A range-services firm hires out target drones to training ranges for gunnery and tracking practice. It needs a reusable, piston-engined, fixed-wing target drone. Different crews launch it several times a week, fly it round a circuit and bring it down by parachute on rough ground. They refuel it carelessly, leave it in the sun and repair it in a tent. A drone that waits for parts earns nothing, so a hard landing must leave the airframe sound, and repairs must be quick and cheap.

The drone travels in a van with wings and tail removed. It goes off the firm's existing launcher, which has two rails 410 mm apart and an 8 mm cross pin that pushes from behind. If the radio link or the supply fails, an independent system must stop the engine and bring the drone down.

The maker builds light unmanned aircraft. It has composite, sheet, plastics, wood, machining and electronics shops, and the usual suppliers of castings, mouldings, engines and avionics.

| Need | Target or limit |
|---|---|
| Yearly volume | 200 |
| Material and bought-part cost | under €12,000 each |
| Span and length, rigged | each under 2.7 m |
| Empty mass, without stores | 25 kg |
| Take-off mass | 35 kg |
| Payload | inert stores or cases, up to 5 kg under each wing |
| Top speed | at least 60 m/s |
| Endurance | 1.5 h |
| Manoeuvre load | 5 g at 35 kg |
| Launcher | push up to 4 kN over 5 m |
| Descent at 35 kg | under 5 m/s |
| Turn-round after landing | under 1 h, hand tools |
| Environment | −10 to 45 °C air, skin to 60 °C in sun, rain, dust, spilt petrol |
| Main supply | 14.8 V |

## Design

**What the brief means in loads**

- Launch: 4 kN on 35 kg is 114 m/s². Over 5 m that gives √(2 × 114 × 5) = 34 m/s.
- Turn: 5 g at 35 kg puts 858 N of lift on each wing.
- Landing: I choose a canopy rated for 45 kg at 5 m/s. At 35 kg it descends at 5 × √(35/45) = 4.4 m/s, which leaves about 340 J to absorb.
- Sun: plastic grows about 75 × 10⁻⁶ per kelvin more than wood. Over 40 K that is 3 mm per metre.

**1. Propeller in front, parachute behind it**

A pusher would keep its blades off the ground, but the canopy lines stream aft through that space. I put the engine in the nose and the parachute over the wing. The price is that an upright blade reaches about 40 mm below the line of the skids, so the beech propeller is a wearing part. Six screws hold it. With the legs crushed it reaches about 100 mm below the skids; whether the crankshaft survives that blow is open until drop tests.

Two tail panels, each raised 37°, give pitch and yaw with two servos. A conventional tail needs a third panel. For the van, each panel slides off a steel stub once its M4 screw and its pushrod's M3 screw are out.

**2. Wing area from the launcher, engine from the top speed**

Each wing is 1,060 mm long with chords of 401 and 211 mm, so the pair has 0.65 m². At a lift coefficient of 1.2 it stalls near 27 m/s, below the 34 m/s of the launch.

With bare cylinders, legs and stores I assume a drag coefficient of 0.08. At 60 m/s that is 0.08 × 2,205 Pa × 0.65 = 115 N, or 6.9 kW. At 70 % propeller efficiency the shaft must give 9.8 kW. I buy a 170 cc flat twin of 10.8 kW at 8,000 rpm (12.9 N m). It stands on four rubber buffers and is cooled by the slipstream.

**3. Formed skins over cut plywood, because of the price**

Carbon laminate would be lighter. But each drone has 16 outer skins, so 200 drones need 3,200 a year, each with hours of lay-up. Vacuum-formed ABS takes minutes and can be glued in a tent. It costs mass, as the check shows.

- Fuselage skins are 2.5 mm thick, wing skins 2 mm and tail skins 1.5 mm. The fuselage parts at its widest line, with 2° of draft there.
- Frames, ribs and the wings' webs are laser-cut plywood that slots together and sets its own stations.
- Wing skins lie on the wood in a 1 mm bed of elastic polyurethane, which takes up the 3 mm per metre. The longerons are ABS, so they grow with the shells.
- Petrol attacks ABS. Belly and nose cap are sealed with epoxy, the four bays under tanks and hoses are lined with polysulphide, and every such bay has a drain.

**4. One tube carries both wings**

A 28 × 7 mm tube of 7075-T6 passes through the fuselage and 252 mm into each wing. Lift acts about 475 mm from the root, or 508 mm from the bearer in the fuselage. The moment is 858 × 0.508 = 436 N m. On a section modulus of 2,020 mm³ that is 216 MPa, against a yield of 503.

The ends are drilled out to 22 mm for 155 mm, where the moment has fallen. There the stress is about 190 MPa, and at the screw hole about 220.

Outboard, two plywood webs carry unbroken 6 × 3 mm carbon caps. At the second rib these see about 180 MPa. A 10 mm dowel stops the wing from turning, a floating seven-pole plug mates as the wing slides on, and one M5 screw locks it.

**5. Legs that are spent instead of the airframe**

Rigid legs with 10 mm of give would stop 340 J with 34 kN, about 100 g. Each of my four legs is a steel rod that slides in a tube. Landing shears a nylon pin, and the rod then crushes a honeycomb cartridge at 1.4 to 2.2 kN over 63 mm. Four take 4 × 1.8 kN × 63 mm = 454 J, at about 21 g on average. Weight acting over the stroke raises the demand to 360 J.

The legs pivot in two steel skids, set 410 mm apart to match the launcher's rails. They are plain at the rear, as a spur reaching 40 mm lower would drop the nose on the rails and leave the blades under 10 mm. With the skid off, one bolt, reached through a hatch, frees a leg for a new cartridge.

**6. Taking the launcher's push**

A folded shoe has a 9 mm slot, open aft, for the 8 mm pin. Two M6 bolts hold it to a bar in a 25 × 20 × 2 mm aluminium channel along the belly. The push alone gives 4,000/122 mm² = 33 MPa in the channel. The pin lies 30 mm below the channel's axis, and this moment of 120 N m bends it at up to about 160 MPa more, against a yield of about 275. It is bonded to the belly and two frames, and ends on an aluminium plate, 80 × 27 × 6 mm, that is bonded to the rear frame. If the channel's bond failed, its bare end would press on the plywood at 33 MPa. Under the plate it is 4,000/(80 × 14) = 3.6 MPa, counting only the 14 mm of height that lie evenly about the push; birch plywood bears about 6.

**7. A lid that must come off**

A hinge could hold the lid in the canopy's way. Instead, the lid's rear tongue tucks under the spine and an electric pin holds its front. A spring pushes with about 40 N. The pin runs in a ball bush and bears on a small ball bearing, so that it draws under load; I estimate 10 N. The actuator gives 30 N rated and 50 N peak, and draws 10 mm in 0.4 s. The lid then pulls out the pilot chute.

**8. Torque at each moving axis**

| Axis | Needed | Available |
|---|---|---|
| Aileron, 460 × 50 mm | 2,205 Pa × 0.023 m² × 17 mm = 0.86 N m | 1.1 rated, 2.7 peak |
| Ruddervator, 437 × 50 mm | 0.8 N m on the same basis | 1.1 rated, 2.7 peak |
| Throttle | light return load | 1.3 rated, 3.2 peak |

All five servos are the same type. Three pinned hinge points carry each surface.

**9. Power, leads and fuel**

A 14.8 V, 9 Ah pack allows 133 Wh/1.5 h = 89 W on average. It sits 995 mm behind the nose to balance the engine. Each servo has its own 5 A fuse. The safety unit has its own cell and receiver; it cuts the ignition and draws the lid's pin.

Looms follow the walls through 20 mm holes in the main frames. The 4.6 litre tank lies at the centre of mass and feeds a bubble trap, then the carburettor.

**Making the pieces**

- Skins, hatches and parachute tub: vacuum-formed, routed and drilled.
- Frames, ribs, webs and longerons: laser-cut flat.
- Tank: rotationally moulded HDPE, 3 mm wall, with a saddle for the wing tube.
- Control surfaces: sawn spruce strips.
- Skids and legs: 42CrMo4, bent, sawn or turned, then machined and hardened.
- Pylons and shoe: folded aluminium, inner radius equal to the 2 mm thickness.
- Small metal fittings: mostly aluminium, turned, sawn, milled or laser-cut.
- Root fairings: routed plywood. Servo covers, horns and the lid's fittings: printed ABS.
- Bought: engine, propeller, servos, parachute, latch, bearings, cartridges and avionics.

**Assembly and service**

1. Line the lower shell and fit the channel, shoe and switches.
2. Slot frames, floors and tank together, and bond this skeleton in.
3. Fit the sleeve for the wing tube, then the upper shell and the end caps.
4. Fit equipment through the hatches, then the tail, engine and wings.
5. Pack the parachute and latch the lid.
6. Fit legs, skids and, last, the propeller.

**Check against the brief**

| Target | Verdict |
|---|---|
| 200 a year | To be tested; formed and laser-cut parts suit it, carbon lay-up less so |
| Span, length | Met: 2,453 mm over the tip studs; 2,420 mm |
| Empty mass 25 kg | Missed: the pieces add up to about 27.5 kg. The skins must shed 2.5 kg: over a third of their 7 kg (3 m² of ABS, 2.2 mm thick on average). Wing skins a third thinner would buckle at 10 × (2/3)² = 4.4 MPa, below the 5 that the sun locks in, so the larger skins need carbon laminate, with longerons to match |
| 35 kg with 5 kg under each wing | Missed: about 7.5 kg remains for fuel, pylons and stores together. Even at 25 kg empty, two 5 kg stores leave nothing for fuel. Question to the buyer: lighter stores, or a higher take-off mass with all loads reworked? |
| 60 m/s | To be tested; 9.8 of 10.8 kW by estimate |
| 1.5 h | To be tested at about 45 m/s: 0.08 × 1,240 Pa × 0.65 m² × 45 m/s / 0.7 = 4.1 kW takes 6.2 kWh, so the tank's 3.4 kg of petrol lasts only if the engine burns no more than 0.55 kg/kWh. At 60 m/s it lasts less than half as long, but the brief sets no endurance at top speed |
| 5 g | Tube and caps pass a single pull by calculation: 220 MPa against 503, and 180 against the 1,000 or so that pultruded carbon bears in compression. Fatigue at the tube's tapped screw hole isn't shown: its life has to be worked out before release; glued joints to be tested |
| Launcher | Rail spacing and pin fit. Sliding is to be tested: with the skids flat, the 280 mm blades clear by 280 − √(280² − 205²) − 40 = 49 mm over the rails' centre lines. Between the rails they still dip 40 mm and must miss any cross member; without spurs the push also passes lower under the centre of mass, so check the pin's height and that the nose stays down. The 4 kN push is to be tested too, above all on the rear frame, which takes it alone if the channel's bond fails |
| Descent | Met by the canopy's rating: 4.4 m/s, and 4.4 × √(318/288) = 4.6 m/s in air at 45 °C |
| Airframe sound after a hard landing | Not shown. Four legs take 454 J, against about 400 J in that hot air. But if one skid lands first, its two legs take only 227 J: what then reaches the frames has to be worked out, and tested by drops on one skid and with drift |
| Turn-round | To be tested |
| Environment | To be tested, above all the elastic beds and fuel sealing |
| Independent stop | To be tested |
| 14.8 V supply | Met: the main pack and both converters behind it are for 14.8 V |
| Cost | Not costed, so the €12,000 is open until all pieces are priced, before release; formed skins, cut plywood and bought units serve it, carbon skins don't |

Two margins are thin. As the wings swing on after a 40 kg landing with full stores, a wing tube with a 4.5 mm wall would see up to 495 MPa, close to yield, and a bent one could fail in the next turn. With 7 mm I estimate up to 495 × 1,249/1,448 = 427 MPa, by the section moduli at the screw hole. The leg rods may reach 1,200 MPa in bending against 1,330. Both need drop tests.

**Open points**

The model that follows still has all its skins and longerons in ABS.

- Its release waits for the carbon skins and their longerons, whose lay-up, joints and price have to be worked out, for the wing tube's fatigue life, the drop tests, the price of all pieces, the measured fuel burn and the buyer's word on take-off mass.
- A larger tank can't follow later: it is built in, and its fuel counts in the take-off mass.

design.py (build123d, millimetres) builds the pieces and their assembly, and ends with product, the parts list, where each made piece names the folder of its shop programs. Its other words: bodies: what moves as one, the first standing still; joins: how the copies of a body hold; joints: a tree, each at 0 in the pose drawn; loops: pins that close a linkage; followers: pushed along until they touch; springs: their two ends; cables: drawn only; order: each copy with the way it comes from, and how far; show: about six seconds of the product at work; stands: false if it is held, hung or bolted down; mounted: what a wall, door or bench holds; yearly: how many are made in a year; spec: the ratings, loads, sizes and flows of such a product; drives: what moves each axis; tools: tool points with their payload; balances: it walks, flies, swims or balances. Part 1 of 5:

FILE: design.py
import math
from collections import namedtuple
from functools import cache

from build123d import *

# Piston target drone. Aircraft frame: x forward from the nose face, y to the left wing, z up from the seam of the shells.
# The finned tubes are empty, inert shells.

SEAM_HEIGHT = 265  # above the floor
BOND, SEAM_BOND = 0.1, 0.16  # glue lines: on a face, and between trimmed skins
BED = 1.1  # of elastic polyurethane, wherever wood or carbon runs along a skin: ABS grows 3 mm a metre more than they do in the sun
PLY, HEAVY_PLY = 6, 12
TAB_PLAY = 0.1  # each side of a tab or in a slot
CLEAR_M5, CLEAR_M6 = 5.5, 6.6

# Fuselage: x, half width, crown, keel
HULL = [(-2125, 33, 33, 43), (-1800, 49, 57, 60), (-1400, 77, 87, 72), (-1050, 111, 114, 78), (-800, 137, 131, 82),
        (-500, 151, 143, 85), (-250, 149, 143, 77), (-62, 140, 139, 65), (0, 134, 135, 60)]
FULLNESS = {1: 2.25, -1: 3.2}  # superellipse power above and below the seam
LEAN = 0.035  # draft at the seam
WALL = 2.5
SHELL_FRONT, SHELL_REAR, TAIL_END = -62, -2105, -2127
TAIL_COVER_X, TAIL_COVER_GAP, KEEL_W, KEEL_T, KEEL_SCREWS = -1941, 0.4, 12, 6, 90
NOSE_ROUND, TAIL_ROUND = 14, 14

Hatch = namedtuple("Hatch", "front rear sill corner hinges catches")
FRONT_HATCH = Hatch(-108, -268, 83, 14, (-146, -238), (-135, -246))
LID = Hatch(-335, -725, 72, 10.5, (), ())
REAR_HATCH = Hatch(-803, -1075, 59, 14, (-830, -1048), (-826, -1052))
HATCH_GAP, CATCH_RISE, CATCH_REACH = 1.2, 18, 15
RIVET_D, RIVET_HOLE, RIVET_GRIP = 2.4, 2.5, 4

# Frames: front face and thickness
FIREWALL = (-WALL - BOND, HEAVY_PLY)
NOSE_FRAME = (SHELL_FRONT + HEAVY_PLY / 2, HEAVY_PLY)
FRONT_FRAME = (-304, HEAVY_PLY)
TANK_CRADLE = (-420, PLY)
WING_FRAME = (-645, HEAVY_PLY)
REAR_FRAME = (-782, HEAVY_PLY)
BAY_FRAME = (-1085, PLY)
BOOM_FRAME = (-1490, PLY)
PIN_FRAME = (-1859, HEAVY_PLY)
TAIL_FRAME = (-1935, PLY)
STERN_FRAME = (SHELL_REAR + PLY / 2, PLY)
LONGERON_W, LONGERON_T, LONGERON_NOTCH, BATTEN_W = 12, 4, 3, 4
NOTCHED_FRAMES = (NOSE_FRAME, FRONT_FRAME, TANK_CRADLE, WING_FRAME, REAR_FRAME, BAY_FRAME, BOOM_FRAME, PIN_FRAME, TAIL_FRAME)
DECK_TAB, BAY_TABS = 40, (40, -40)  # width of the tabs on sills and floors, and y of the two beside the launch keel
TONGUE_W, TONGUE_TENON, FIREWALL_TENON_L, GUSSET_Y = 80, 60, 11, (100, 120)  # what ties the firewall to the frames
BEARER_Y, BEARER_Z, BEARER_TENON_Z, BEARER_TENON_H = 125, (-44, 16), -24, 28
FRONT_FLOOR_Z, FRONT_FLOOR_W, REAR_FLOOR_Z, REAR_FLOOR_W = -42, 200, -46, 156  # top faces
LOOM_FRONT, LOOM_REAR, LOOM_HOLE = (127, 42), (114, 28), 20  # y and z of the cable holes
TUB_FRONT, TUB_REAR, TUB_W, TUB_FLOOR, TUB_FLANGE, TUB_FLANGE_T, TUB_WALL = -364, -690, 208, 10.4, 11, 1.7, 1.5
TUB_SCREWS = [(x, s * (TUB_W / 2 - 1)) for x in (TUB_FRONT - 1, TUB_REAR + 1) for s in (1, -1)]
TANK_FRONT, TANK_REAR, TANK_W, TANK_TOP, TANK_BOTTOM, TANK_ROUND, TANK_WALL = -348, -750, 220, -2, -68, 28, 3
TANK_PAD, SADDLE_PAD_L = 4, 200  # sponge rubber, squeezed from 6, takes up the moulding's tolerance
# Petrol never meets ABS: belly and nose cap are sealed with epoxy, the bays under tanks and hoses are lined, and each drain has a ferrule
DRAIN_D, NOSE_DRAIN, DRAINS = 8.1, -47, ((-110, 0), (-294, 0), (-410, 0), (-560, 0), (-667, 0), (-810, -30))  # in every bay that fuel can reach
LINER_T, LINER_TOP, FERRULE = 0.3, -40, (6, 8, 4, 12, 1)  # ferrule: bore, outside, length, flange, its thickness
STOPPER_D, STOPPER_Z, STOPPER_TUBES, PICKUP_X, ELBOW_D, ELBOW_X, ELBOW_Y = 25, -28, 12, -690, 8, (-385, -680), 70

# Flying surfaces. Sections: fraction of the chord, height in hundredths of it; then straight to the trailing edge
Panel = namedtuple("Panel", "root tip nose tail wall upper lower")
WING_UPPER = ((0, 0), (0.008, 1.2), (0.03, 2.5), (0.08, 4.1), (0.15, 5.5), (0.24, 6.6), (0.35, 7.1), (0.47, 6.8), (0.6, 5.7), (0.72, 4.144))
WING_LOWER = ((0, 0), (0.008, 1.1), (0.03, 2.2), (0.08, 3.6), (0.15, 4.7), (0.24, 5.4), (0.34, 5.55), (0.44, 5.152))
TAIL_SIDE = ((0, 0), (0.008, 0.9), (0.03, 1.8), (0.08, 2.9), (0.16, 3.8), (0.27, 4.4), (0.4, 4.6), (0.55, 4.5), (0.68, 3.84))
WING = Panel(0, 1060, (180, 61), (-221, -150), 2, WING_UPPER, WING_LOWER)
TAIL = Panel(50, 477, (105, 69), (-189, -115), 1.5, TAIL_SIDE, TAIL_SIDE)
EDGE = 1  # half the thickness of a trailing edge
WING_ROOT, DIHEDRAL, INCIDENCE = (-625, 158, -27), 1.7, 2.5
TAIL_ROOT, TAIL_ANGLE = (-1925, 0, 2), 37
SURFACE_CHORD, SURFACE_SLOPE, SURFACE_GAP, THROW = 50, 0.12, 1.5, 20
AILERON, RUDDERVATOR = (547, 1007), (46, TAIL.tip)  # along the span
AILERON_HORN, RUDDERVATOR_HORN, HORN_AFT, HORN_HEIGHT, HORN_PLATE_TOP = 626, 76, 14, 20, 8.5
HORN_SLEEVE_D, HORN_SLEEVE_WALL = 5, 0.9
AILERON_HINGES, RUDDERVATOR_HINGES = (25, 205, 430), (55, 215, 395)  # from the inner end
HINGE_PIN_D, HINGE_SPAR_W, HINGE_CLEAR = 4.8, 10, 0.8
ROOT_RIB, PYLON_RIB, INNER_RIB, MIDDLE_RIB, OUTER_RIB = (0, HEAVY_PLY), (238, HEAVY_PLY), (532, PLY), (780, PLY), (1015, PLY)
TAIL_ROOT_RIB, TAIL_MIDDLE_RIB = (54, PLY), (290, PLY)
SPAR_X, TENON_Z, TENON_H, MORTISE_W = (38, -13), 3, 20, 8.5  # a spar on each side of the sleeve
CAP_T, MIDDLE_SPAR_X, AFT_SPAR_X, AFT_SPAR_T, NOSE_BEAD = 3, -66, -126, 4, 9
RIB_TAIL, TIP_GAP = 32, 2  # ribs end this far short of the trailing edge, and spars of the tip plate
DOUBLER_T = 3
ROOT_DOUBLER, PYLON_DOUBLER = (sum(ROOT_RIB) + BOND, DOUBLER_T), (PYLON_RIB[0] - BOND - DOUBLER_T, DOUBLER_T)
JOINER_X, JOINER_Z, JOINER_D, JOINER_WALL, JOINER_REACH = -613, -18, 28, 7, 410
JOINER_BORE, JOINER_BORE_L = 22, 155  # both ends are drilled out
SLEEVE_D, SLEEVE_WALL, WING_SCREW_Y = 30, 0.8, 215
DOWEL_X, DOWEL_D, DOWEL_L, PLUG_X, PLUG_D, PLUG_BUSH_D = 125, 10, 50, -50, 12, 18
PROBE_X, PROBE_SPAN, PROBE_D, PROBE_H = -40, 460, 12, 14  # airspeed probe under the left wing
FAIRING_GAP, FAIRING_DEPTH, FAIRING_BOND = 0.4, 48, 0.19
STUB_D, STUB_WALL, STUB_FROM, STUB_TO, TAIL_SPAR_D, TAIL_SPAR_WALL, TAIL_SPAR_TO, TAIL_SCREW_AT = 12, 2.5, 10, 150, 14, 1, 310, 81
TAIL_SPAR_BORE, TAIL_SPAR_BORE_L = STUB_D + 0.2, 100  # reamed for the stub
TAIL_PIN_X, TAIL_PIN_D, TAIL_PIN_FROM, TAIL_PIN_L = 60, 6, 36, 24
TAIL_SLOT_L, TAIL_SLOT_W = 68, 6
V_BLOCK_T, V_BLOCK_REACH, V_BLOCK_SCREWS = 20, 32, (22, -7)
TIP_STUD_X, STUD_D, STUD_L, STUD_SHANK = 42, 8, 9, 5

# Servos: low-profile standard case. The 25-tooth spline is drawn plain
SERVO_L, SERVO_W, SERVO_UP, SERVO_DOWN, SERVO_AXIS = 40.4, 20, 10, 16, 10.1
SERVO_HOLES, SERVO_EAR, SPLINE_D, SPLINE_TOP = (49.5, 10), 2.5, 5.9, 15.4
ARM_R, ARM_TOP, BALL_D, BALL_L, LINK_L, LINK_THREAD, ROD_THREAD = 24, 24, 8, 11, 19, 8, 12
COVER_L, COVER_W, COVER_T, COVER_SCREWS, COVER_EARS, COVER_WINDOW = 72, 78, 2, (40, 64), -6, (58, 50)
COVER_X, COVER_SPAN = -56, 602
POST_DEPTH, POST_FOOT, SERVO_LEAD_Z = 8, (14, 7), -11
TAIL_SERVO = (-2020, 19, -15)
SERVO_SOCKET, SERVO_PLUG, SERVO_PLUG_NOSE = (11, 7, 26), (10, 6, 10), (8, 3, 8)  # width, height, length
WING_SOCKET_AT, TAIL_SOCKET_AT = (-28, 3), (8, -35)  # in the inner rib and in the tail frame
THROTTLE_SERVO_X = -135

THRUST_Z, PLATE_X, PLATE_W, PLATE_T, BUFFER_PITCH = 30, 20, 132, 4, 104
SPACER_D, SPACER_L, ENGINE_BOLTS = 12, 30, (64, 76)
CYLINDER_X, CYLINDER_BASE, PORT_OUT, PORT_UP = (108, 80), 36, 25, 45
HEAD_FIN_PITCH, HEAD_HOLES, HEAD_HOLES_OUT = 8, 58, 82
EXHAUST_D, EXHAUST_WALL, EXHAUST_L, FLANGE_T, FLANGE_PITCH, GASKET_T = 22, 1, 120, 3, 40, 1
CARB_X, CARB_BASE, CARB_TOP, THROTTLE_Z, THROTTLE_Y = 96, 118, 154, 130, -32
HUB_X, HUB_L, HUB_D, PILOT_D, HUB_CIRCLE = 216, 44, 46, 10, 29
CONE_D, CONE_L, CONE_SEAT = 48, 33, 6
BLADE_RAKE = 12  # of the tips, forward
# Blade, 22 x 28 inch: radius, chord, thickness, angle
BLADE = [(0, 74, 54, 90), (26, 63, 43, 73), (56, 56, 17, 49), (92, 57, 11, 43), (140, 52, 8, 37), (190, 44, 6, 31), (235, 33, 4.5, 27), (265, 21, 3.5, 24), (280, 9, 3, 23)]
COUPLING_AT, PLUG_LEAD_AT, HOSE_AT, ROD_AT = (92, 62), (102, 34), (20, 108), (THROTTLE_Y, 112)
LEAD_GROMMETS = [PLUG_LEAD_AT, (-PLUG_LEAD_AT[0], PLUG_LEAD_AT[1]), (0, THRUST_Z)]
LEAD_HOLE, HOSE_HOLE, NIPPLE_D, HOSE_BORE, COUPLING_L = 16, 9, 4, 3, 36  # a lead's plug passes its hole before the split grommet goes in

# The lid's tongue, latch and ejector, and the parachute's bridle
LID_AXIS, LID_OPEN, LID_AWAY = (LID.rear - HATCH_GAP / 2, 0, 135), 90, 200  # it has no hinge: it tips about its rear edge, and is then carried off
LID_TONGUE_W, LID_TONGUE_L, LID_TONGUE_Z, TUCK_W, TUCK_L, LANYARD_Z = 44, 36, 126, 30, 11, 121
# The latch pin runs in a ball bush and holds the lid by a ball bearing: under 75 N from spring and suction it draws with about 10 N
LATCH_Z, LATCH_PIN_D, LATCH_STROKE, LATCH_SCREWS, LATCH_BUSH_D, LATCH_BUSH_L = 119, 6, 10, 36, 12, 35
TAB_X, TAB_T, TAB_W, TAB_PAD_X, TAB_PAD_Z = -344, 8, 18, -353, 137
ROLLER_D, ROLLER_W, ROLLER_BORE, ROLLER_RACE = 9, 4, 4, (5.6, 5.9)  # ball bearing 684; race: outside of the inner ring, inside of the outer one
LATCH_PLAY = 0.3  # the pin goes home over the roller while the lid is pressed onto its sill
ROLLER_AT = (TAB_X - TAB_T / 2, 0, LATCH_Z - (LATCH_PIN_D + ROLLER_D) / 2 - LATCH_PLAY)
EJECTOR_AT, EJECTOR_D, EJECTOR_L, EJECTOR_STROKE, EJECTOR_BUSH = (-344, 17), 6, 100, 25, (8, 10, 12, 1)  # bush: outside, length, flange, its thickness
SPRING_WIRE, SPRING_D, SPRING_COILS, SPRING_FREE = 1.2, 10, 30, 95  # 40 N under the shut lid, 14 N at the end of the stroke
CORD_D, CORD_Y, RISER_Y = 6, 114.5, 116
FAIRLEAD_BORE, FAIRLEAD_D, FAIRLEAD_HEAD, FAIRLEAD_H, FAIRLEAD_R, FAIRLEAD_BLOCK = 9, 13, 18, 1.5, 4, (70, 23)  # H: of its head; R: of its bell mouth
LINK_WIRE, LINK_INSIDE, RISER_LINK_AT = 4, (31.5, 11.5), (-570, 109.5)
BRIDLE_AT, BRIDLE_ANGLE, BRIDLE_LUG_L, BRIDLE_TAPER, BRIDLE_EDGE = (64, 102), (35, 20, 4), 36, 15, 8  # y of the lug's back and z of its eye; the angle's section
SHACKLE_D, SHACKLE_W, SHACKLE_L = 5, 10, 18  # pin, and the room inside

# Skids
SKID_D, SKID_WALL, SKID_SLOPE, SKID_FRONT, SKID_REAR = 16, 1.5, 3, 44, 476
SKID_BEND_R, SKID_BEND, SKID_TIP, SKID_Y, SKID_Z = 70, 36, 74, 205, -232
# A leg is a rod that slides in a tube on two dry bearings, 95 apart, and is pivoted in the skid, so that each leg can stroke alone.
# Landing shears its pin, and it then crushes a cartridge with 1.4 rising to 2.2 kN over 63 mm. Four legs take 450 J, and 490 J with
# their friction; the aircraft brings 360 J at 35 kg, and 470 J at 40 kg. Places along a leg count from the skid's axis
STRUT_D, STRUT_WALL, STRUT_BORE, STRUT_FROM, COLLAR_D, COLLAR_L, COLLAR_LIP = 18, 2, 14.2, 75, 24, 10, 2
FRONT_SPLAY, REAR_SPLAY = 20, 22
SHEAR_PIN_D, SHEAR_PIN_L, SHEAR_HOLE = 25.4 / 8, 20, 3.1  # the nylon pin is driven through the rod, under the collar's lip
STRUT_BUSH, GUIDE_RING = (13, 15, 10), (12, 14, 10)  # bore, outside, length
FOOT_D, FOOT_BALL_R, FOOT_TONGUE, FOOT_SHOULDER, FOOT_LEAN = STRUT_BUSH[0] - 0.05, 6.35, 7, 9, (FRONT_SPLAY + REAR_SPLAY) / 2
FOOT_TOP, FOOT_STOP, FOOT_HOLLOW = 180, (13.8, 3), (9, 70)  # stop collar and hollow: diameter, length
CARTRIDGE_D, CARTRIDGE_TIP_D, CARTRIDGE_L, CARTRIDGE_GAP = 14, 11, 90, 0.2
# A strut stands in two eyes on its frame; the wing bearer props the lower one
FRONT_EYES, REAR_EYES, STRUT_PAST = (225, 303), (239, 318), 10
EYE_W, EYE_T, EYE_BORE, EYE_PITCH, EYE_EDGE = 25, 16, 18.3, 14.5, 7
YOKE_T, YOKE_W, YOKE_DIP, BACKING_W, BACKING_T = 3, 16, (60, -43), 20, 3
SKID_SLOT, SKID_PIVOT_HOLE = (21, FOOT_TONGUE + 0.4), 5.3
SKID_PLUG_D, SKID_PLUG_L, SKID_PLUG_HEAD = SKID_D - 2 * SKID_WALL - 0.25, 10, 3
SHOE_X, SHOE_L, SHOE_SCREWS = -1285, 120, 70
LAUNCH_KEEL_W, LAUNCH_KEEL_H, LAUNCH_KEEL_T, SHOE_SPACER_D, SHOE_SPACER_L = 25, 20, 2, 12, 4  # for a push of 4 kN
SHOE_BAR = (90, 20, 10)

# Pylons and tubes, in the wing's frame
PYLON_FRONT, PYLON_REAR, PYLON_TOP, PYLON_W, PYLON_H, PYLON_T = 172, -75, -21.6, 24, 16, 2
CHEEK_REAR, CHEEK_TOP, CHEEK_RAKE, CHEEK_SCREW_X, CHEEK_HOLES = 133, -3, 2, 160, ((141, -31.5), (153, -16))
INSERT_X, INSERT_W, INSERT_L, INSERT_HOLE, LUG_X, LUG_T, LUG_BOLT_Z = (95, -30), 12, 26, 18, (120, -55), 8, -31.5
TUBE_D, TUBE_WALL, TUBE_FRONT, TUBE_L, TUBE_Z = 50, 1.5, 452, 550, -63
FIN_X, FIN_ROOT, FIN_TIP, FIN_SPAN, FIN_T = 360, 53, 42, 48, 2

# Equipment. Boxes: length, width, height, x, y
TRAY_X, TRAY_L, TRAY_W, TRAY_T, TRAY_LEDGE, DAMPER_PITCH, DAMPER_H = -940, 270, 176, 6, 7, (246, 140), 15
AUTOPILOT, REGULATOR, SAFETY_UNIT, RADIO = (84, 52, 24, -1000, 36), (52, 36, 18, -833, -34), (52, 44, 22, -874, -34), (52, 30, 20, -912, -34)
MAIN_BATTERY = (110, 80, 52, -995, -34)  # this far aft, it balances the engine
POWER_MODULE = (36, 22, 14, -828, 32)
IGNITION, IGNITION_BATTERY, HEADER_TANK = (70, 46, 26, -195, 66), (90, 40, 24, -236, -10), (60, 44, 50, -170, -76)
ON_TRAY, ON_FLOOR = (AUTOPILOT, REGULATOR, SAFETY_UNIT, RADIO, MAIN_BATTERY, POWER_MODULE), (IGNITION, IGNITION_BATTERY, HEADER_TANK)
CROSSWISE = (REGULATOR, SAFETY_UNIT, RADIO, POWER_MODULE, IGNITION_BATTERY)
BOARD_L, BOARD_W, BOARD_R, BOARD_T, BOARD_HOLES, BOARD_AT, STANDOFF_L = 90, 68, 3, 1.6, (82, 60), (-892, 42), 8
BOARD_PLUGS = {"supply": (36, -2), "autopilot": (-14, -19), **{k: (14 * k - 28, 15) for k in range(5)}}  # 0 to 4: servos
ANTENNA_X, DOME_X, SWITCH_AT, VENT_AT = (-302, -1466), -482, (-952, -17), (-232, -60)
SADDLE_L, SADDLE_W, SADDLE_H, SADDLE_BASE, SADDLE_RIVETS = 38, 48, 7, (46, 72, 1), (36, 62)
SAFETY_SWITCHES_AT = ((-860, 50), (-900, 50))  # ignition and arming, under the belly

BASE, TOP = (Align.CENTER, Align.CENTER, Align.MIN), (Align.CENTER, Align.CENTER, Align.MAX)
X, Y, Z = Vector(1, 0, 0), Vector(0, 1, 0), Vector(0, 0, 1)
Drill = namedtuple("Drill", "at along d depth tap ream", defaults=(False, False))


def polar(r, degrees):
    return Vector(r * math.cos(math.radians(degrees)), r * math.sin(math.radians(degrees)))


def spot(origin, z_dir, x_dir=None):
    """A place with its z along z_dir, and its x as near to x_dir as can be."""
    z = Vector(z_dir).normalized()
    x = Vector(x_dir) if x_dir else (X if abs(z.X) < 0.9 else Y)
    return Location(Plane(Vector(origin), x_dir=x - z * x.dot(z), z_dir=z))


def point(place, x=0, y=0, z=0):
    return (place * Pos(x, y, z)).position


def way(place, direction):
    return point(place, *direction) - place.position


def across(v):
    return Vector(v.X, -v.Y, v.Z)


def pair(place, flip="y"):
    """A place on the left and its image on the right; flip names the piece's own axis that is reversed there."""
    x, z = across(way(place, X)) * (-1 if flip == "x" else 1), across(way(place, Z)) * (-1 if flip == "z" else 1)
    return [place, spot(across(place.position), z, x)]


def pairs(places, flip="y"):
    both = [pair(p, flip) for p in places]
    return [p[side] for side in (0, 1) for p in both]


def drills(holes):
    return [Solid.make_cylinder(h.d / 2, h.depth, Plane(spot(h.at, h.along))) for h in holes]


def hole_along(place, d, before, after):
    """A hole that enters against the z of a place."""
    return Drill(point(place, z=before), way(place, -Z), d, before + after)


def right_hand(part):
    with BuildPart() as image:
        add(part.mirror(Plane.XZ))
    return image.part


def smooth(rows, x):
    """The row at x on a smooth curve through the given rows."""
    k = max(0, min(len(rows) - 2, sum(r[0] <= x for r in rows) - 1))
    a, b = rows[k:k + 2]
    h = b[0] - a[0]
    t = (x - a[0]) / h

    def slope(j, i):
        p, q = rows[max(j - 1, 0)], rows[min(j + 1, len(rows) - 1)]
        return (q[i] - p[i]) / (q[0] - p[0])

    return [(1 + 2 * t) * (1 - t) ** 2 * a[i] + t * (1 - t) ** 2 * h * slope(k, i) + t * t * (3 - 2 * t) * b[i] + t * t * (t - 1) * h * slope(k + 1, i)
            for i in range(1, len(a))]


def steps(a, b, count):
    return [a + (b - a) * k / (count - 1) for k in range(count)]


def curve(points, start, end):
    ways = [start.normalized() * (points[1] - points[0]).length, end.normalized() * (points[-1] - points[-2]).length]
    return Edge.make_spline(points, ways, parameters=list(range(len(points))), scale=False)


def lines(*points):
    return [Edge.make_line(a, b) for a, b in zip(points, points[1:])]


# ---------------------------------------------------------------- fuselage skin

def arch(row, side, inset=0, x=0):
    """Half a section from the left seam to the right one, above (1) or below (-1)."""
    w, h, n = row[0], row[1 if side > 0 else 2], FULLNESS[side]

    def at(a):
        c, s = math.cos(a), abs(math.sin(a))
        r = (abs(c) ** n + s ** n) ** (-1 / n)
        return Vector(x, (w - LEAN * h * r * s) * r * c, side * h * r * s)

    inner = [at(a) + X.cross(at(a + 0.001) - at(a - 0.001)).normalized() * inset * side for a in steps(0, math.pi, 21)[1:-1]]
    return curve([Vector(x, w - inset, 0), *inner, Vector(x, inset - w, 0)], Vector(0, -LEAN, side), Vector(0, -LEAN, -side))


def ring(x, inset=0):
    return Wire([arch(smooth(HULL, x), side, inset, x) for side in (1, -1)])


def half_width(x, z):
    side = 1 if z > 0 else -1
    w, crown, keel = smooth(HULL, x)
    return (w - LEAN * abs(z)) * max(1 - (abs(z) / (crown if z > 0 else keel)) ** FULLNESS[side], 0) ** (1 / FULLNESS[side])


def on_flank(x, z, side=1):
    """A place on the outer skin: z outward, x forward."""
    p = lambda x, z: Vector(x, side * half_width(x, z), z)
    forward = p(x + 1, z) - p(x - 1, z)
    return spot(p(x, z), (p(x, z + 0.5) - p(x, z - 0.5)).cross(forward) * side, forward)


def on_centre(x, side):
    """A place on the spine (1) or the keel (-1)."""
    p = lambda x: Vector(x, 0, side * smooth(HULL, x)[1 if side > 0 else 2])
    forward = p(x + 10) - p(x - 10)
    return spot(p(x), forward.cross(Y) * side, forward)


def on_skin(x, y, side):
    """A place off the centre line, on the back (1) or the belly (-1)."""
    w, h, n = smooth(HULL, x)[0], smooth(HULL, x)[1 if side > 0 else 2], FULLNESS[side]
    return on_flank(x, side * h * (1 - (abs(y) / (w - LEAN * h)) ** n) ** (1 / n), 1 if y > 0 else -1)


def stations(rear, front):
    return steps(rear, front, max(5, round((front - rear) / 50)))


@cache
def hull_body(rear, front, inset=0):
    return Solid.make_loft([ring(x, inset) for x in stations(rear, front)])


@cache
def half_skin(side, rear, front, insets=(0, WALL)):
    sections = []
    for x in stations(rear, front):
        outer, inner = (arch(smooth(HULL, x), side, inset, x) for inset in insets)
        sections.append(Wire([outer, *lines(outer @ 1, inner @ 1), inner, *lines(inner @ 0, outer @ 0)]))
    return Solid.make_loft(sections)


def cap_body(face, rim, radius, inset=0, past=0):
    """An end of the fuselage from its flat face to its open rim, with a rounded edge."""
    out = 1 if face > rim else -1
    bend = [polar(radius - inset, a) for a in steps(0, 84, 6)]
    lift = (radius - inset) / bend[-1].Y
    rounded = [ring(face - out * (radius - b.Y * lift), radius - b.X) for b in bend]
    skirt = [ring(x, inset) for x in steps(rim - out * past, face - out * radius, 4)]
    return Solid.make_loft(skirt).fuse(Solid.make_loft(rounded))


def seam(side):
    """The halves of a skin leave room for the epoxy at their parting; what is kept lies above this plane."""
    return Plane((0, 0, side * SEAM_BOND / 2), z_dir=(0, 0, side))


def hatch_plan(hatch, side_gap, end_gap):
    edge = [(x, half_width(x, hatch.sill) + side_gap) for x in steps(hatch.rear - end_gap, hatch.front + end_gap, 5)]
    with BuildSketch() as plan:
        with BuildLine():
            left, right = Spline(*edge), Spline(*[(x, -y) for x, y in edge])
            Line(left @ 0, right @ 0)
            Line(left @ 1, right @ 1)
        make_face()
        fillet(plan.vertices(), hatch.corner + (0 if end_gap else 1))
    return plan.sketch


def opening(hatch):
    return hatch_plan(hatch, 0.8, HATCH_GAP)


def hinge_line(hatch):
    """Two points on a hatch's hinge axis, just outside the right sill."""
    return [point(on_flank(x, hatch.sill - 0.8, -1), z=3.1) for x in hatch.hinges]


def leaf_places(hatch, upper):
    """Hinge leaves lie on the skin: x along the pin, y away from it."""
    front, rear = hinge_line(hatch)
    places = []
    for x, knuckle in zip(hatch.hinges, (front, rear)):
        pin = (front - rear).normalized() * (1 if upper else -1)
        leaf = point(on_flank(x, hatch.sill - 0.8 + (10 if upper else -11), -1), z=2.35) - knuckle
        places.append(spot(knuckle, pin.cross(leaf), pin))
    return places


def leaf_rivets(hatch, upper):
    return [leaf * Pos(dx, 9, -1.2) for leaf in leaf_places(hatch, upper) for dx in (-7, 7)]


def catch_places(hatch):
    return [on_flank(x, hatch.sill + CATCH_RISE) for x in hatch.catches]


def hatch_holes(hatch):
    if not hatch.hinges:
        return []
    return [*(hole_along(s, RIVET_HOLE, 1, 6) for s in leaf_rivets(hatch, True)), *(hole_along(c, 8.2, 2, 5) for c in catch_places(hatch))]


def hatch_cover(hatch):
    with BuildPart() as cover:
        extrude(Pos(0, 0, hatch.sill + BOND) * hatch_plan(hatch, 0.3, 0), amount=100, dir=Z)
        add(half_skin(1, hatch.rear - 20, hatch.front + 20), mode=Mode.INTERSECT)
        if hatch.hinges:
            add(drills(hatch_holes(hatch)), mode=Mode.SUBTRACT)
    return cover.part


def make_front_hatch():
    return hatch_cover(FRONT_HATCH)


def make_parachute_lid():
    return hatch_cover(LID)


def make_rear_hatch():
    return hatch_cover(REAR_HATCH)


def both_sides(holes):
    return [*holes, *(h._replace(at=across(h.at), along=across(h.along)) for h in holes)]


def upper_shell_holes():
    return [*(hole_along(s, RIVET_HOLE, 1, 6) for hatch in (FRONT_HATCH, REAR_HATCH) for s in leaf_rivets(hatch, False)),
            *(hole_along(a * Pos(6, 0), 5, 2, 5) for a in ANTENNAS), *(hole_along(s, RIVET_HOLE, 1, 6) for s in ANTENNA_RIVETS),
            *both_sides([hole_along(STUB, STUB_D + 0.8, 45, -20), hole_along(TAIL_PIN, TAIL_PIN_D + 0.8, 20, -4)])]


def make_upper_shell():
    with BuildPart() as shell:
        add(half_skin(1, SHELL_REAR, SHELL_FRONT))
        split(bisect_by=seam(1))
        for hatch in (FRONT_HATCH, LID, REAR_HATCH):
            extrude(Pos(0, 0, 20) * opening(hatch), amount=150, dir=Z, mode=Mode.SUBTRACT)
        add(drills(upper_shell_holes()), mode=Mode.SUBTRACT)
    return shell.part


def root_holes(play, drop=0):
    """Ways for sleeve, dowel and plug through the side of the fuselage. Where its hole is dropped, the sleeve bears on the crown."""
    return [Drill(Vector(p.X, WING_ROOT[1] + 5, p.Z), -Y, d, 45) for p, d in
            ((Vector(JOINER_X, 0, JOINER_Z - drop), SLEEVE_D + 0.5), (DOWEL.position, DOWEL_D + play), (WING_PLUG.position, PLUG_D + play))]


def lower_shell_holes():
    return [*both_sides([*root_holes(1), *(hole_along(leg * Pos(0, 0, eyes[0]) * FLIP, STRUT_D + 1, 75, 0) for leg, eyes in zip(LEGS, LEG_EYES))]),
            *(hole_along(s, SHOE_SPACER_D + 0.2, 2, 8) for s in SHOE_BOLTS), *(hole_along(s, 6.2, 2, 5) for s in SWITCHES),
            *(hole_along(s, DRAIN_D, 2, 5) for s in FERRULES[1:]),
            hole_along(DOME, 6, 2, 5), hole_along(VENT, VENT_D + 0.1, 3, 6)]


def make_lower_shell():
    with BuildPart() as shell:
        add(half_skin(-1, SHELL_REAR, SHELL_FRONT))
        split(bisect_by=seam(-1))
        split(bisect_by=Plane.YZ.offset(TAIL_COVER_X))
        add(drills(lower_shell_holes()), mode=Mode.SUBTRACT)
    return shell.part


def fuel_liner(front, rear):
    """Tank sealant, brushed into the belly between two frames."""
    with BuildPart() as liner:
        add(half_skin(-1, rear[0] + BOND, back(front) - BOND, (WALL + BOND, WALL + BOND + LINER_T)))
        split(bisect_by=Plane.XY.offset(LINER_TOP), keep=Keep.BOTTOM)
        add(drills(lower_shell_holes()), mode=Mode.SUBTRACT)
    return liner.part


TAIL_COVER_ENDS = (SHELL_REAR + TAIL_COVER_GAP, TAIL_COVER_X - TAIL_COVER_GAP)


def tail_cover_holes():
    return [*both_sides([hole_along(TAIL_SERVOS[0], 11, 25, -10)]), *(hole_along(s, 4.5, 2, 5) for s in TAIL_COVER_SCREWS)]


def make_tail_cover():
    """The belly under the tail servos comes off to change them."""
    with BuildPart() as cover:
        add(half_skin(-1, *TAIL_COVER_ENDS))
        split(bisect_by=Plane.XY.offset(-TAIL_COVER_GAP), keep=Keep.BOTTOM)
        add(drills(tail_cover_holes()), mode=Mode.SUBTRACT)
    return cover.part


def nose_holes():
    """y, z and diameter of what passes the nose face."""
    return [*((y, THRUST_Z + z, 6.6) for y in (-BUFFER_PITCH / 2, BUFFER_PITCH / 2) for z in (-BUFFER_PITCH / 2, BUFFER_PITCH / 2)),
            *((s * COUPLING_AT[0], COUPLING_AT[1], 10.2) for s in (1, -1)), *((y, z, LEAD_HOLE) for y, z in LEAD_GROMMETS), (*HOSE_AT, HOSE_HOLE), (*ROD_AT, 8)]


def nose_cap_holes():
    """The fuel couplings bear on the firewall, not on the skin."""
    return [*(Drill(Vector(1, y, z), -X, 23 if (abs(y), z) == COUPLING_AT else d, 6) for y, z, d in nose_holes()), hole_along(FERRULES[0], DRAIN_D, 2, 5)]


def make_nose_cap():
    with BuildPart() as cap:
        add(cap_body(0, SHELL_FRONT + SEAM_BOND, NOSE_ROUND))
        add(cap_body(0, SHELL_FRONT + SEAM_BOND, NOSE_ROUND, WALL, 1), mode=Mode.SUBTRACT)
        add(drills(nose_cap_holes()), mode=Mode.SUBTRACT)
    return cap.part


def make_tail_cap():
    with BuildPart() as cap:
        add(cap_body(TAIL_END, SHELL_REAR - SEAM_BOND, TAIL_ROUND))
        add(cap_body(TAIL_END, SHELL_REAR - SEAM_BOND, TAIL_ROUND, WALL, 1), mode=Mode.SUBTRACT)
    return cap.part


# ---------------------------------------------------------------- fuselage structure

def back(frame):
    return frame[0] - frame[1]


def frame_place(frame):
    """A frame is drawn flat: its x is the aircraft's y, its y the aircraft's z."""
    return spot((back(frame), 0, 0), X, Y)


def frame_outline(frame, inset=WALL + BOND):
    row = [min(pair) for pair in zip(smooth(HULL, frame[0]), smooth(HULL, back(frame)))]
    return frame_place(frame).inverse() * Face(Wire([arch(row, side, inset, back(frame)) for side in (1, -1)]))


def longeron_edge(x):
    return smooth(HULL, x)[0] - WALL - 2 * BOND


def batten_edge(x):
    return half_width(x, LONGERON_T / 2 + BOND + PLY) - WALL - BOND


def batten_notch(frame):
    return min(batten_edge(frame[0]), batten_edge(back(frame))) - BATTEN_W


def notch_floor(frame):
    """Frame and longeron are notched into each other, which sets the frame's station."""
    return min(longeron_edge(frame[0]), longeron_edge(back(frame))) - LONGERON_W + LONGERON_NOTCH


def frame_blank(frame, windows=(), holes=(), mortises=(), notched=True, inset=WALL + BOND):
    """windows: y, z, width, height, radius; holes: y, z, diameter; mortises: y, z, width, height of the tab."""
    with BuildSketch() as blank:
        add(frame_outline(frame, inset))
        for y, z, w, h, r in windows:
            with Locations((y, z)):
                RectangleRounded(w, h, r, mode=Mode.SUBTRACT)
        for y, z, d in holes:
            with Locations((y, z)):
                Circle(d / 2, mode=Mode.SUBTRACT)
        for y, z, w, h in mortises:
            with Locations((y, z)):
                Rectangle(w + 2 * TAB_PLAY, h + 2 * TAB_PLAY, mode=Mode.SUBTRACT)
        if notched:
            for inner, height in ((notch_floor(frame), LONGERON_T), (batten_notch(frame), LONGERON_T + 2 * (BOND + PLY))):
                with Locations(*[(s * (inner - TAB_PLAY + 15), 0) for s in (1, -1)]):
                    Rectangle(30, height + 2 * TAB_PLAY, mode=Mode.SUBTRACT)
    return blank.sketch


def frame_piece(frame, blank, holes=()):
    with BuildPart() as piece:
        extrude(blank, amount=frame[1], dir=Z)
        if holes:
            add(drills(holes), mode=Mode.SUBTRACT)
    return piece.part


def sill_mortise(hatch):
    return 0, hatch.sill - PLY / 2, DECK_TAB, PLY


def floor_mortise(z, height=PLY, width=DECK_TAB, y=0):
    """A high one opens into the frame's window."""
    return y, z - PLY + height / 2, width, height


def launch_keel_notch(frame):
    return 0, point(LAUNCH_KEEL, back(frame) - SHOE_X, 0, LAUNCH_KEEL_H).Z - LAUNCH_KEEL_H, LAUNCH_KEEL_W, 2 * LAUNCH_KEEL_H


def on_frame(eye, inboard=0):
    """y and z of a strut's axis in an eye, or of a place inboard of it."""
    p = point(eye, y=-inboard)
    return Vector(p.Y, p.Z)


def strut_bolt_holes(k):
    """For the eyes of the front (0) or the rear (1) legs."""
    points = [on_frame(eyes[k], u) for eyes, screws in ((LOWER_EYES, LOWER_EYE_SCREWS), (UPPER_EYES, (0, *UPPER_EYE_SCREWS))) for u in screws]
    return [(s * p.X, p.Y, CLEAR_M5) for s in (1, -1) for p in points]


def make_firewall():
    """Takes the tenons of sill, floor and both longerons."""
    holes = [(y, z, 8 if d == 6.6 else d) for y, z, d in nose_holes()]
    mortises = [floor_mortise(FRONT_HATCH.sill, MORTISE_W, TONGUE_TENON), (0, FRONT_FLOOR_Z - PLY, TONGUE_TENON, 2 * PLY),
                *((s * (GUSSET_Y[0] + 15), 0, 30, LONGERON_T) for s in (1, -1))]
    return frame_piece(FIREWALL, frame_blank(FIREWALL, holes=holes, mortises=mortises, notched=False, inset=NOSE_ROUND - 1))


def make_nose_frame():
    return frame_piece(NOSE_FRAME, frame_blank(NOSE_FRAME, [(0, 22, 210, 90, 30), (0, 108, 100, 26, 12)], [],
                                               [floor_mortise(z, height, width) for z in (FRONT_HATCH.sill, FRONT_FLOOR_Z) for height, width in ((PLY, TONGUE_W), (30, 20))]))


def make_front_frame():
    holes = [*strut_bolt_holes(0), *((s * LOOM_FRONT[0], LOOM_FRONT[1], LOOM_HOLE) for s in (1, -1)), (0, LATCH_Z, LATCH_BUSH_D + 0.2),
             *((s * LATCH_SCREWS / 2, LATCH_Z, 2.2) for s in (1, -1)), *((b.position.Y, b.position.Z, CLEAR_M5) for b in pairs(BRIDLE_BOLTS))]
    return frame_piece(FRONT_FRAME, frame_blank(FRONT_FRAME, [(0, 5, 166, 76, 24)], holes,
                                                [(0, (FRONT_HATCH.sill + LID.sill - PLY) / 2, DECK_TAB, FRONT_HATCH.sill - LID.sill + PLY), floor_mortise(FRONT_FLOOR_Z, 30)]))


def cradle(frame):
    window = (0, (TANK_TOP + TANK_BOTTOM) / 2, TANK_W + 2 * TANK_PAD, TANK_TOP - TANK_BOTTOM + 2 * TANK_PAD, TANK_ROUND + TANK_PAD)
    width = PLY if frame[1] == PLY else MORTISE_W
    with BuildSketch() as blank:
        add(frame_blank(frame, [window], [], [(s * (BEARER_Y + (width - PLY) / 2), BEARER_TENON_Z, width, BEARER_TENON_H) for s in (1, -1)]))
        with Locations((0, TUB_FLOOR - BOND)):
            Rectangle(320, 150, align=(Align.CENTER, Align.MIN), mode=Mode.SUBTRACT)
        with Locations(*[(s * (batten_notch(frame) - TAB_PLAY + 15), TUB_FLOOR) for s in (1, -1)]):
            Rectangle(30, 2 * PLY, mode=Mode.SUBTRACT)
    return frame_piece(frame, blank.sketch)


def make_tank_cradle():
    return cradle(TANK_CRADLE)


def make_wing_frame():
    return cradle(WING_FRAME)


def make_wing_bearer():
    """Carries the centre sleeve and the wing's dowel between both cradles. Its tenons run on to the lower eyes of both struts,
    and brace the legs fore and aft. Flat: x forward, y up."""
    low, high = BEARER_Z
    with BuildPart() as bearer:
        with BuildSketch():
            with Locations(((back(TANK_CRADLE) + WING_FRAME[0]) / 2, (low + high) / 2)):
                Rectangle(back(TANK_CRADLE) - WING_FRAME[0] - 2 * TAB_PLAY, high - low)
            with Locations((sum(STRUT_X) / 2, BEARER_TENON_Z)):
                Rectangle(STRUT_X[0] - STRUT_X[1] - EYE_W - 2 * BOND, BEARER_TENON_H)
            for x, z, d in ((JOINER_X, JOINER_Z, SLEEVE_D + 0.2), (DOWEL.position.X, DOWEL.position.Z, DOWEL_D + 0.3)):
                with Locations((x, z)):
                    Circle(d / 2, mode=Mode.SUBTRACT)
            with Locations((WING_PLUG.position.X - 2, BEARER_TENON_Z)):  # the wing's leads
                SlotOverall(20, 12, mode=Mode.SUBTRACT)
        extrude(amount=PLY / 2, both=True)
    return bearer.part


def make_rear_frame():
    holes = [*strut_bolt_holes(1), *((s * LOOM_REAR[0], LOOM_REAR[1], LOOM_HOLE) for s in (1, -1))]
    return frame_piece(REAR_FRAME, frame_blank(REAR_FRAME, [(0, -5, 150, 62, 26), (0, 97, 110, 28, 13)], holes,
                                               [(0, (LID.sill + REAR_HATCH.sill - PLY) / 2, DECK_TAB, LID.sill - REAR_HATCH.sill + PLY), floor_mortise(REAR_FLOOR_Z, 30)]))


def make_bay_frame():
    return frame_piece(BAY_FRAME, frame_blank(BAY_FRAME, [(0, 4, 150, 76, 30), (0, 81, 64, 24, 11)], [],
                                              [sill_mortise(REAR_HATCH), launch_keel_notch(BAY_FRAME), *(floor_mortise(REAR_FLOOR_Z, y=y) for y in BAY_TABS)]))


def make_boom_frame():
    return frame_piece(BOOM_FRAME, frame_blank(BOOM_FRAME, [(0, 13, 80, 82, 36)], [], [launch_keel_notch(BOOM_FRAME)]))


def pin_frame_holes():
    flat = frame_place(PIN_FRAME).inverse()
    return [hole_along(flat * pin, TAIL_PIN_D + 0.2, 15, 2) for pin in pair(TAIL_PIN)]


def make_pin_frame():
    return frame_piece(PIN_FRAME, frame_blank(PIN_FRAME, [(0, -10, 38, 56, 16)]), pin_frame_holes())


def servo_plate_mortises():
    return [(s * (TAIL_SERVO[1] - PLY / 2), TAIL_SERVO[2], PLY, 12) for s in (1, -1)]


def keel_notch(frame):
    return 0, WALL + 2 * BOND - smooth(HULL, back(frame))[2], KEEL_W, 2 * KEEL_T


KEEL_L = TAIL_FRAME[0] - back(STERN_FRAME) - 1
KEEL_HOLES = [Drill(Vector(s * KEEL_SCREWS / 2, 0, 0), -Z, 4, KEEL_T, True) for s in (1, -1)]


def make_keel_bar():
    with BuildPart() as bar:
        Box(KEEL_L, KEEL_W, KEEL_T, align=TOP)
        add(drills(KEEL_HOLES), mode=Mode.SUBTRACT)
    return bar.part


def make_tail_frame():
    sockets = [(s * TAIL_SOCKET_AT[0], TAIL_SOCKET_AT[1], *SERVO_SOCKET[:2]) for s in (1, -1)]
    return frame_piece(TAIL_FRAME, frame_blank(TAIL_FRAME, [], [(0, z, 4.5) for z in V_BLOCK_SCREWS], [*servo_plate_mortises(), keel_notch(TAIL_FRAME), *sockets]))


def make_stern_frame():
    return frame_piece(STERN_FRAME, frame_blank(STERN_FRAME, [], [(0, 11, 22)], [*servo_plate_mortises(), keel_notch(STERN_FRAME)], notched=False))


def seam_strip(edge, rear, front, width):
    """A strip that follows the inside of the left flank."""
    xs = steps(rear, front, round((front - rear) / 50) + 2)
    with BuildSketch() as strip:
        with BuildLine():
            outer, inner = (Spline(*[(x, edge(x) - w) for x in xs]) for w in (0, width))
            Line(outer @ 0, inner @ 0)
            Line(outer @ 1, inner @ 1)
        make_face()
    return strip.sketch

def make_longeron():
    """Of ABS like the shells, so that it grows with them. Ahead of the nose frame it widens to a gusset with a tenon for the firewall."""
    end, (inner, outer) = back(FIREWALL) - BOND, GUSSET_Y
    heel = (NOSE_FRAME[0] + TAB_PLAY, notch_floor(NOSE_FRAME))
    with BuildPart() as longeron:
        with BuildSketch():
            add(seam_strip(longeron_edge, back(TAIL_FRAME), end, LONGERON_W))
            Polygon(heel, (heel[0], outer), (end - 4, inner), (end + FIREWALL_TENON_L, inner), (end + FIREWALL_TENON_L, outer), (end, outer), (end, heel[1]), align=None)
            for frame in NOTCHED_FRAMES:
                with Locations((frame[0] - frame[1] / 2, notch_floor(frame))):
                    Rectangle(frame[1] + 2 * TAB_PLAY, LONGERON_W, align=(Align.CENTER, Align.MAX), mode=Mode.SUBTRACT)
        extrude(amount=LONGERON_T / 2, both=True)
    return longeron.part


def batten(rear, front):
    """Above and below a longeron, battens give each shell a lap of 8 at the seam."""
    with BuildPart() as piece:
        extrude(seam_strip(batten_edge, rear, front, BATTEN_W), amount=PLY / 2, both=True)
    return piece.part


def make_front_batten():
    return batten(JOINER_X + SLEEVE_D / 2, NOSE_FRAME[0])


def make_rear_batten():
    return batten(back(TAIL_FRAME), JOINER_X - SLEEVE_D / 2)


def deck(front, rear, width, tab, rear_tabs=(0,)):
    """A level plate between two frames, with tabs through each."""
    with BuildSketch() as plate:
        with Locations(((back(front) + rear[0]) / 2, 0)):
            Rectangle(back(front) - rear[0] - 2 * TAB_PLAY, width)
        with Locations((front[0], 0)):
            Rectangle(front[1] + 1, tab, align=(Align.MAX, Align.CENTER))
        with Locations(*[(back(rear), y) for y in rear_tabs]):
            Rectangle(rear[1] + 1, tab, align=(Align.MIN, Align.CENTER))
    return plate.sketch


def firewall_tongue():
    """Sill and floor run on through the nose frame, and are tenoned into the firewall."""
    start, end = back(NOSE_FRAME) - 1, back(FIREWALL) - BOND
    with BuildSketch() as tongue:
        with Locations((start, 0)):
            Rectangle(end - start, TONGUE_W, align=(Align.MIN, Align.CENTER))
            Rectangle(end + FIREWALL_TENON_L - start, TONGUE_TENON, align=(Align.MIN, Align.CENTER))
    return tongue.sketch


def sill_window(hatch, front, rear):
    """The way in through a sill. The cams of the catches hook under its left edge, and are bent to it on assembly."""
    edge = []
    for catch in catch_places(hatch):
        cam, normal = point(catch, z=-CATCH_REACH - 0.2), way(catch, Z)
        edge.append(Vector(cam.X, cam.Y + (cam.Z - hatch.sill + PLY) * normal.Z / normal.Y))
    y = lambda x: edge[0].Y + (edge[1].Y - edge[0].Y) * (x - edge[0].X) / (edge[1].X - edge[0].X)
    with BuildSketch() as window:
        Polygon((rear, -y(rear)), (front, -y(front)), (front, y(front)), (rear, y(rear)), align=None)
        fillet(window.vertices(), 5)
    return window.sketch


def make_front_sill():
    with BuildPart() as sill:
        with BuildSketch():
            add(hatch_plan(FRONT_HATCH, 0.8 - BOND, HATCH_GAP - BOND))
            add(deck(NOSE_FRAME, FRONT_FRAME, 190, DECK_TAB))
            add(firewall_tongue())
            add(sill_window(FRONT_HATCH, FRONT_HATCH.front - 14, FRONT_HATCH.rear + 10), mode=Mode.SUBTRACT)
            with Locations((THROTTLE_COVER.position.X + 2, THROTTLE_COVER.position.Y)):  # shelf for the throttle servo
                RectangleRounded(COVER_L + 4, COVER_W + 4, 5)
            with Locations(*[(s.position.X, s.position.Y) for s in cover_screws(THROTTLE_COVER)]):
                Circle(1.1, mode=Mode.SUBTRACT)
        extrude(amount=PLY)
    return sill.part


LID_SILL_HOLES = [Drill(Vector(*EJECTOR_AT, PLY), -Z, EJECTOR_BUSH[0], PLY + 1)]


def make_lid_sill():
    with BuildPart() as sill:
        with BuildSketch():
            add(hatch_plan(LID, 0.8 - BOND, HATCH_GAP - BOND))
            add(deck(FRONT_FRAME, REAR_FRAME, 200, DECK_TAB))
            with Locations(((TUB_FRONT + TUB_REAR) / 2, 0)):
                RectangleRounded(TUB_FRONT - TUB_REAR + 2, TUB_W + 2, 25, mode=Mode.SUBTRACT)
            with Locations(((TUB_REAR + REAR_FRAME[0]) / 2 - 4, 0)):
                RectangleRounded(48, 150, 16, mode=Mode.SUBTRACT)
            with Locations((JOINER_X, CORD_Y), (JOINER_X, -CORD_Y)):
                Circle(FAIRLEAD_D / 2 + BOND, mode=Mode.SUBTRACT)
            with Locations(*TUB_SCREWS):
                Circle(1.1, mode=Mode.SUBTRACT)
        extrude(amount=PLY)
        add(drills(LID_SILL_HOLES), mode=Mode.SUBTRACT)
    return sill.part


def make_fairlead_block():
    """Doubles the lid's sill under a fairlead."""
    with BuildPart() as block:
        with BuildSketch():
            with Locations((0, 2)):
                RectangleRounded(*FAIRLEAD_BLOCK, 5)
            Circle(FAIRLEAD_D / 2 + BOND, mode=Mode.SUBTRACT)
        extrude(amount=PLY)
    return block.part


def make_rear_sill():
    with BuildPart() as sill:
        with BuildSketch():
            add(hatch_plan(REAR_HATCH, 0.8 - BOND, HATCH_GAP - BOND))
            add(deck(REAR_FRAME, BAY_FRAME, 150, DECK_TAB))
            add(sill_window(REAR_HATCH, REAR_HATCH.front - 10, REAR_HATCH.rear + 10), mode=Mode.SUBTRACT)
        extrude(amount=PLY)
    return sill.part


def box_screws(box):
    """x and y of the two screws in the feet of an equipment box."""
    length, _, _, x, y = box
    return [(x, y + s * (length / 2 + 5)) if box in CROSSWISE else (x + s * (length / 2 + 5), y) for s in (1, -1)]


def box_window(box):
    """An equipment box stands on a ledge round this."""
    with BuildSketch() as window:
        with Locations(box[3:]):
            RectangleRounded(box[0] - 2 * TRAY_LEDGE, box[1] - 2 * TRAY_LEDGE, 6, rotation=90 * (box in CROSSWISE))
    return window.sketch


def floor_screws():
    return [p for box in ON_FLOOR for p in box_screws(box)]


def tray_screws():
    return [p for box in ON_TRAY for p in box_screws(box)]


def make_front_floor():
    with BuildPart() as floor:
        with BuildSketch():
            add(deck(NOSE_FRAME, FRONT_FRAME, FRONT_FLOOR_W, DECK_TAB))
            add(firewall_tongue())
            with Locations(*floor_screws()):
                Circle(1.1, mode=Mode.SUBTRACT)
            with Locations((-140, -5)):
                RectangleRounded(120, 76, 20, mode=Mode.SUBTRACT)
            for box in ON_FLOOR:
                add(box_window(box), mode=Mode.SUBTRACT)
        extrude(amount=PLY)
    return floor.part


def make_rear_floor():
    with BuildPart() as floor:
        with BuildSketch():
            add(deck(REAR_FRAME, BAY_FRAME, REAR_FLOOR_W, DECK_TAB, BAY_TABS))
            with Locations((TRAY_X, 0)):
                with GridLocations(*DAMPER_PITCH, 2, 2):
                    Circle(2.25, mode=Mode.SUBTRACT)
                with GridLocations(126, 0, 2, 1):
                    RectangleRounded(106, 100, 20, mode=Mode.SUBTRACT)
        extrude(amount=PLY)
    return floor.part


def tray_holes():
    return [Drill(Vector(x, y, TRAY_T), -Z, 3, TRAY_T, True) for x, y in (*tray_screws(), *BOARD_POSTS)]


def make_tray():
    with BuildPart() as tray:
        with BuildSketch():
            with Locations((TRAY_X, 0)):
                RectangleRounded(TRAY_L, TRAY_W, 10)
                with GridLocations(*DAMPER_PITCH, 2, 2):
                    Circle(2.25, mode=Mode.SUBTRACT)
            for box in ON_TRAY[:-1]:  # a window under each box but the smallest, and under the board
                add(box_window(box), mode=Mode.SUBTRACT)
            with Locations(BOARD_AT):
                RectangleRounded(BOARD_HOLES[0] - 2 * TRAY_LEDGE, BOARD_HOLES[1], 6, mode=Mode.SUBTRACT)
        extrude(amount=TRAY_T)
        add(drills(tray_holes()), mode=Mode.SUBTRACT)
    return tray.part


def make_servo_board():
    with BuildPart() as board:
        with BuildSketch():
            RectangleRounded(BOARD_L, BOARD_W, BOARD_R)
            with GridLocations(*BOARD_HOLES, 2, 2):
                Circle(1.6, mode=Mode.SUBTRACT)
        extrude(amount=BOARD_T)
    return board.part


def tub_body(inset, top):
    """The parachute bay, with 4 degrees of draft, from its floor up to top."""
    with BuildPart() as body:
        for z in (TUB_FLOOR + inset, top):
            less = 2 * (inset + (LID.sill - z) * math.tan(math.radians(4)))
            with BuildSketch(Plane.XY.offset(z)):
                with Locations(((TUB_FRONT + TUB_REAR) / 2, 0)):
                    RectangleRounded(TUB_FRONT - TUB_REAR - less, TUB_W - less, 24 - less / 2)
        loft()
        fillet(body.edges().group_by(Axis.Z)[0], 10 - inset)
    return body.part


TUB_HOLES = [*(Drill(Vector(x, y, LID.sill + 3), -Z, 3.4, 5) for x, y in TUB_SCREWS),
             *(Drill(Vector(JOINER_X, s * CORD_Y, LID.sill + 3), -Z, FAIRLEAD_HEAD + 1, 5) for s in (1, -1))]


def make_parachute_tub():
    """It lifts out, and lays bare the tank's top, its elbows and hoses, and the strops' hitches."""
    seat = LID.sill
    with BuildPart() as tub:
        with Locations(((TUB_FRONT + TUB_REAR) / 2, 0, seat)):
            Box(TUB_FRONT - TUB_REAR + 2 * TUB_FLANGE, TUB_W + 2 * TUB_FLANGE, TUB_FLANGE_T, align=BASE)
        add(tub_body(0, seat + TUB_WALL / 2))
        add(tub_body(TUB_WALL, seat + 5), mode=Mode.SUBTRACT)
        fillet(tub.edges().group_by(Axis.Z)[-1].filter_by(lambda e: abs(e.center().Y) < TUB_W / 2 and TUB_REAR < e.center().X < TUB_FRONT), TUB_WALL)
        add(drills(TUB_HOLES), mode=Mode.SUBTRACT)
    return tub.part


def tank_body(inset=0):
    with BuildPart() as body:
        with BuildSketch(Plane.YZ.offset(TANK_REAR + inset)):
            with Locations((0, (TANK_TOP + TANK_BOTTOM) / 2)):
                RectangleRounded(TANK_W - 2 * inset, TANK_TOP - TANK_BOTTOM - 2 * inset, TANK_ROUND - inset)
        extrude(amount=TANK_FRONT - TANK_REAR - 2 * inset)
        fillet(body.edges().group_by(Axis.X)[0] + body.edges().group_by(Axis.X)[-1], 10 - inset)
        with BuildSketch(Plane.XZ):  # saddle for the joiner sleeve
            with Locations((JOINER_X, JOINER_Z + 20)):
                SlotCenterToCenter(40, SLEEVE_D + 2 * (TANK_PAD + inset), rotation=90)
        extrude(amount=TANK_W, both=True, mode=Mode.SUBTRACT)
        fillet(body.edges(Select.NEW), 6 - inset)
    return body.part


# The saddle parts the air above the fuel, so each end has its vent
TANK_HOLES = [Drill(Vector(TANK_FRONT + 1, 0, STOPPER_Z), -X, STOPPER_D, 8), *(Drill(Vector(x, ELBOW_Y, TANK_TOP + 1), -Z, ELBOW_D, 8) for x in ELBOW_X)]


def make_fuel_tank():
    with BuildPart() as tank:
        add(tank_body())
        add(tank_body(TANK_WALL), mode=Mode.SUBTRACT)
        add(drills(TANK_HOLES), mode=Mode.SUBTRACT)
    return tank.part


def servo_screws(servo):
    return [servo * Pos(-SERVO_AXIS + dx * SERVO_HOLES[0] / 2, dy * SERVO_HOLES[1] / 2, SERVO_EAR) for dx in (1, -1) for dy in (1, -1)]


def make_tail_servo_plate():
    with BuildPart() as plate:
        with BuildSketch():
            add(deck(TAIL_FRAME, STERN_FRAME, 32, 12))
            with Locations((TAIL_SERVO[0] - SERVO_AXIS, 0)):
                Rectangle(SERVO_L + 0.5, SERVO_W + 0.5, mode=Mode.SUBTRACT)
                with GridLocations(*SERVO_HOLES, 2, 2):
                    Circle(1.1, mode=Mode.SUBTRACT)
        extrude(amount=PLY / 2, both=True)
    return plate.part


def v_block_holes():
    flat = frame_place((TAIL_FRAME[0] + V_BLOCK_T, V_BLOCK_T)).inverse()
    return [hole_along(flat * stub, STUB_D + 0.1, V_BLOCK_REACH - STUB_FROM, 0.2) for stub in pair(STUB)]


def make_v_block():
    out, side = polar(V_BLOCK_REACH, TAIL_ANGLE) + Vector(0, TAIL_ROOT[2]), polar(10, TAIL_ANGLE + 90)
    half = [Vector(12, -14), out - side, out + side]
    with BuildPart() as block:
        with BuildSketch() as outline:
            Polygon(*half, *[Vector(-p.X, p.Y) for p in half[::-1]], align=None)
            fillet(outline.vertices(), 2)
            with Locations(*[(0, z) for z in V_BLOCK_SCREWS]):
                Circle(2, mode=Mode.SUBTRACT)  # M4
        extrude(amount=V_BLOCK_T)
        add(drills(v_block_holes()), mode=Mode.SUBTRACT)
    return block.part


# ---------------------------------------------------------------- lid tongue, latch, ejector and bridle

def make_lid_tongue():
    """Tucks under the spine behind the lid, and slips out as the lid rises. Its eye takes the lanyard to the pilot chute."""
    front, tip = LID.rear + LID_TONGUE_L, LID.rear - TUCK_L
    top = smooth(HULL, tip)[1] - WALL - 0.7
    with BuildPart() as tongue:
        with BuildSketch(Plane.YZ.offset(front)):
            with Locations((0, LID_TONGUE_Z)):
                Rectangle(LID_TONGUE_W, 15, align=(Align.CENTER, Align.MIN))
        extrude(amount=-LID_TONGUE_L)
        add(hull_body(LID.rear - 30, front + 30, WALL + BOND), mode=Mode.INTERSECT)
        with BuildSketch(Plane.XZ):
            Polygon((LID.rear, LID_TONGUE_Z), (LID.rear, top), (tip + 3, top), (tip, top - 1.5), (tip, LID_TONGUE_Z), align=None)
        extrude(amount=TUCK_W / 2, both=True)
        with BuildSketch(Plane.YZ.offset(front)):
            SlotCenterPoint((0, LANYARD_Z + 2), (0, LANYARD_Z), 14)
            with Locations((0, LANYARD_Z)):
                Circle(2.5, mode=Mode.SUBTRACT)
        extrude(amount=-10)
    return tongue.part
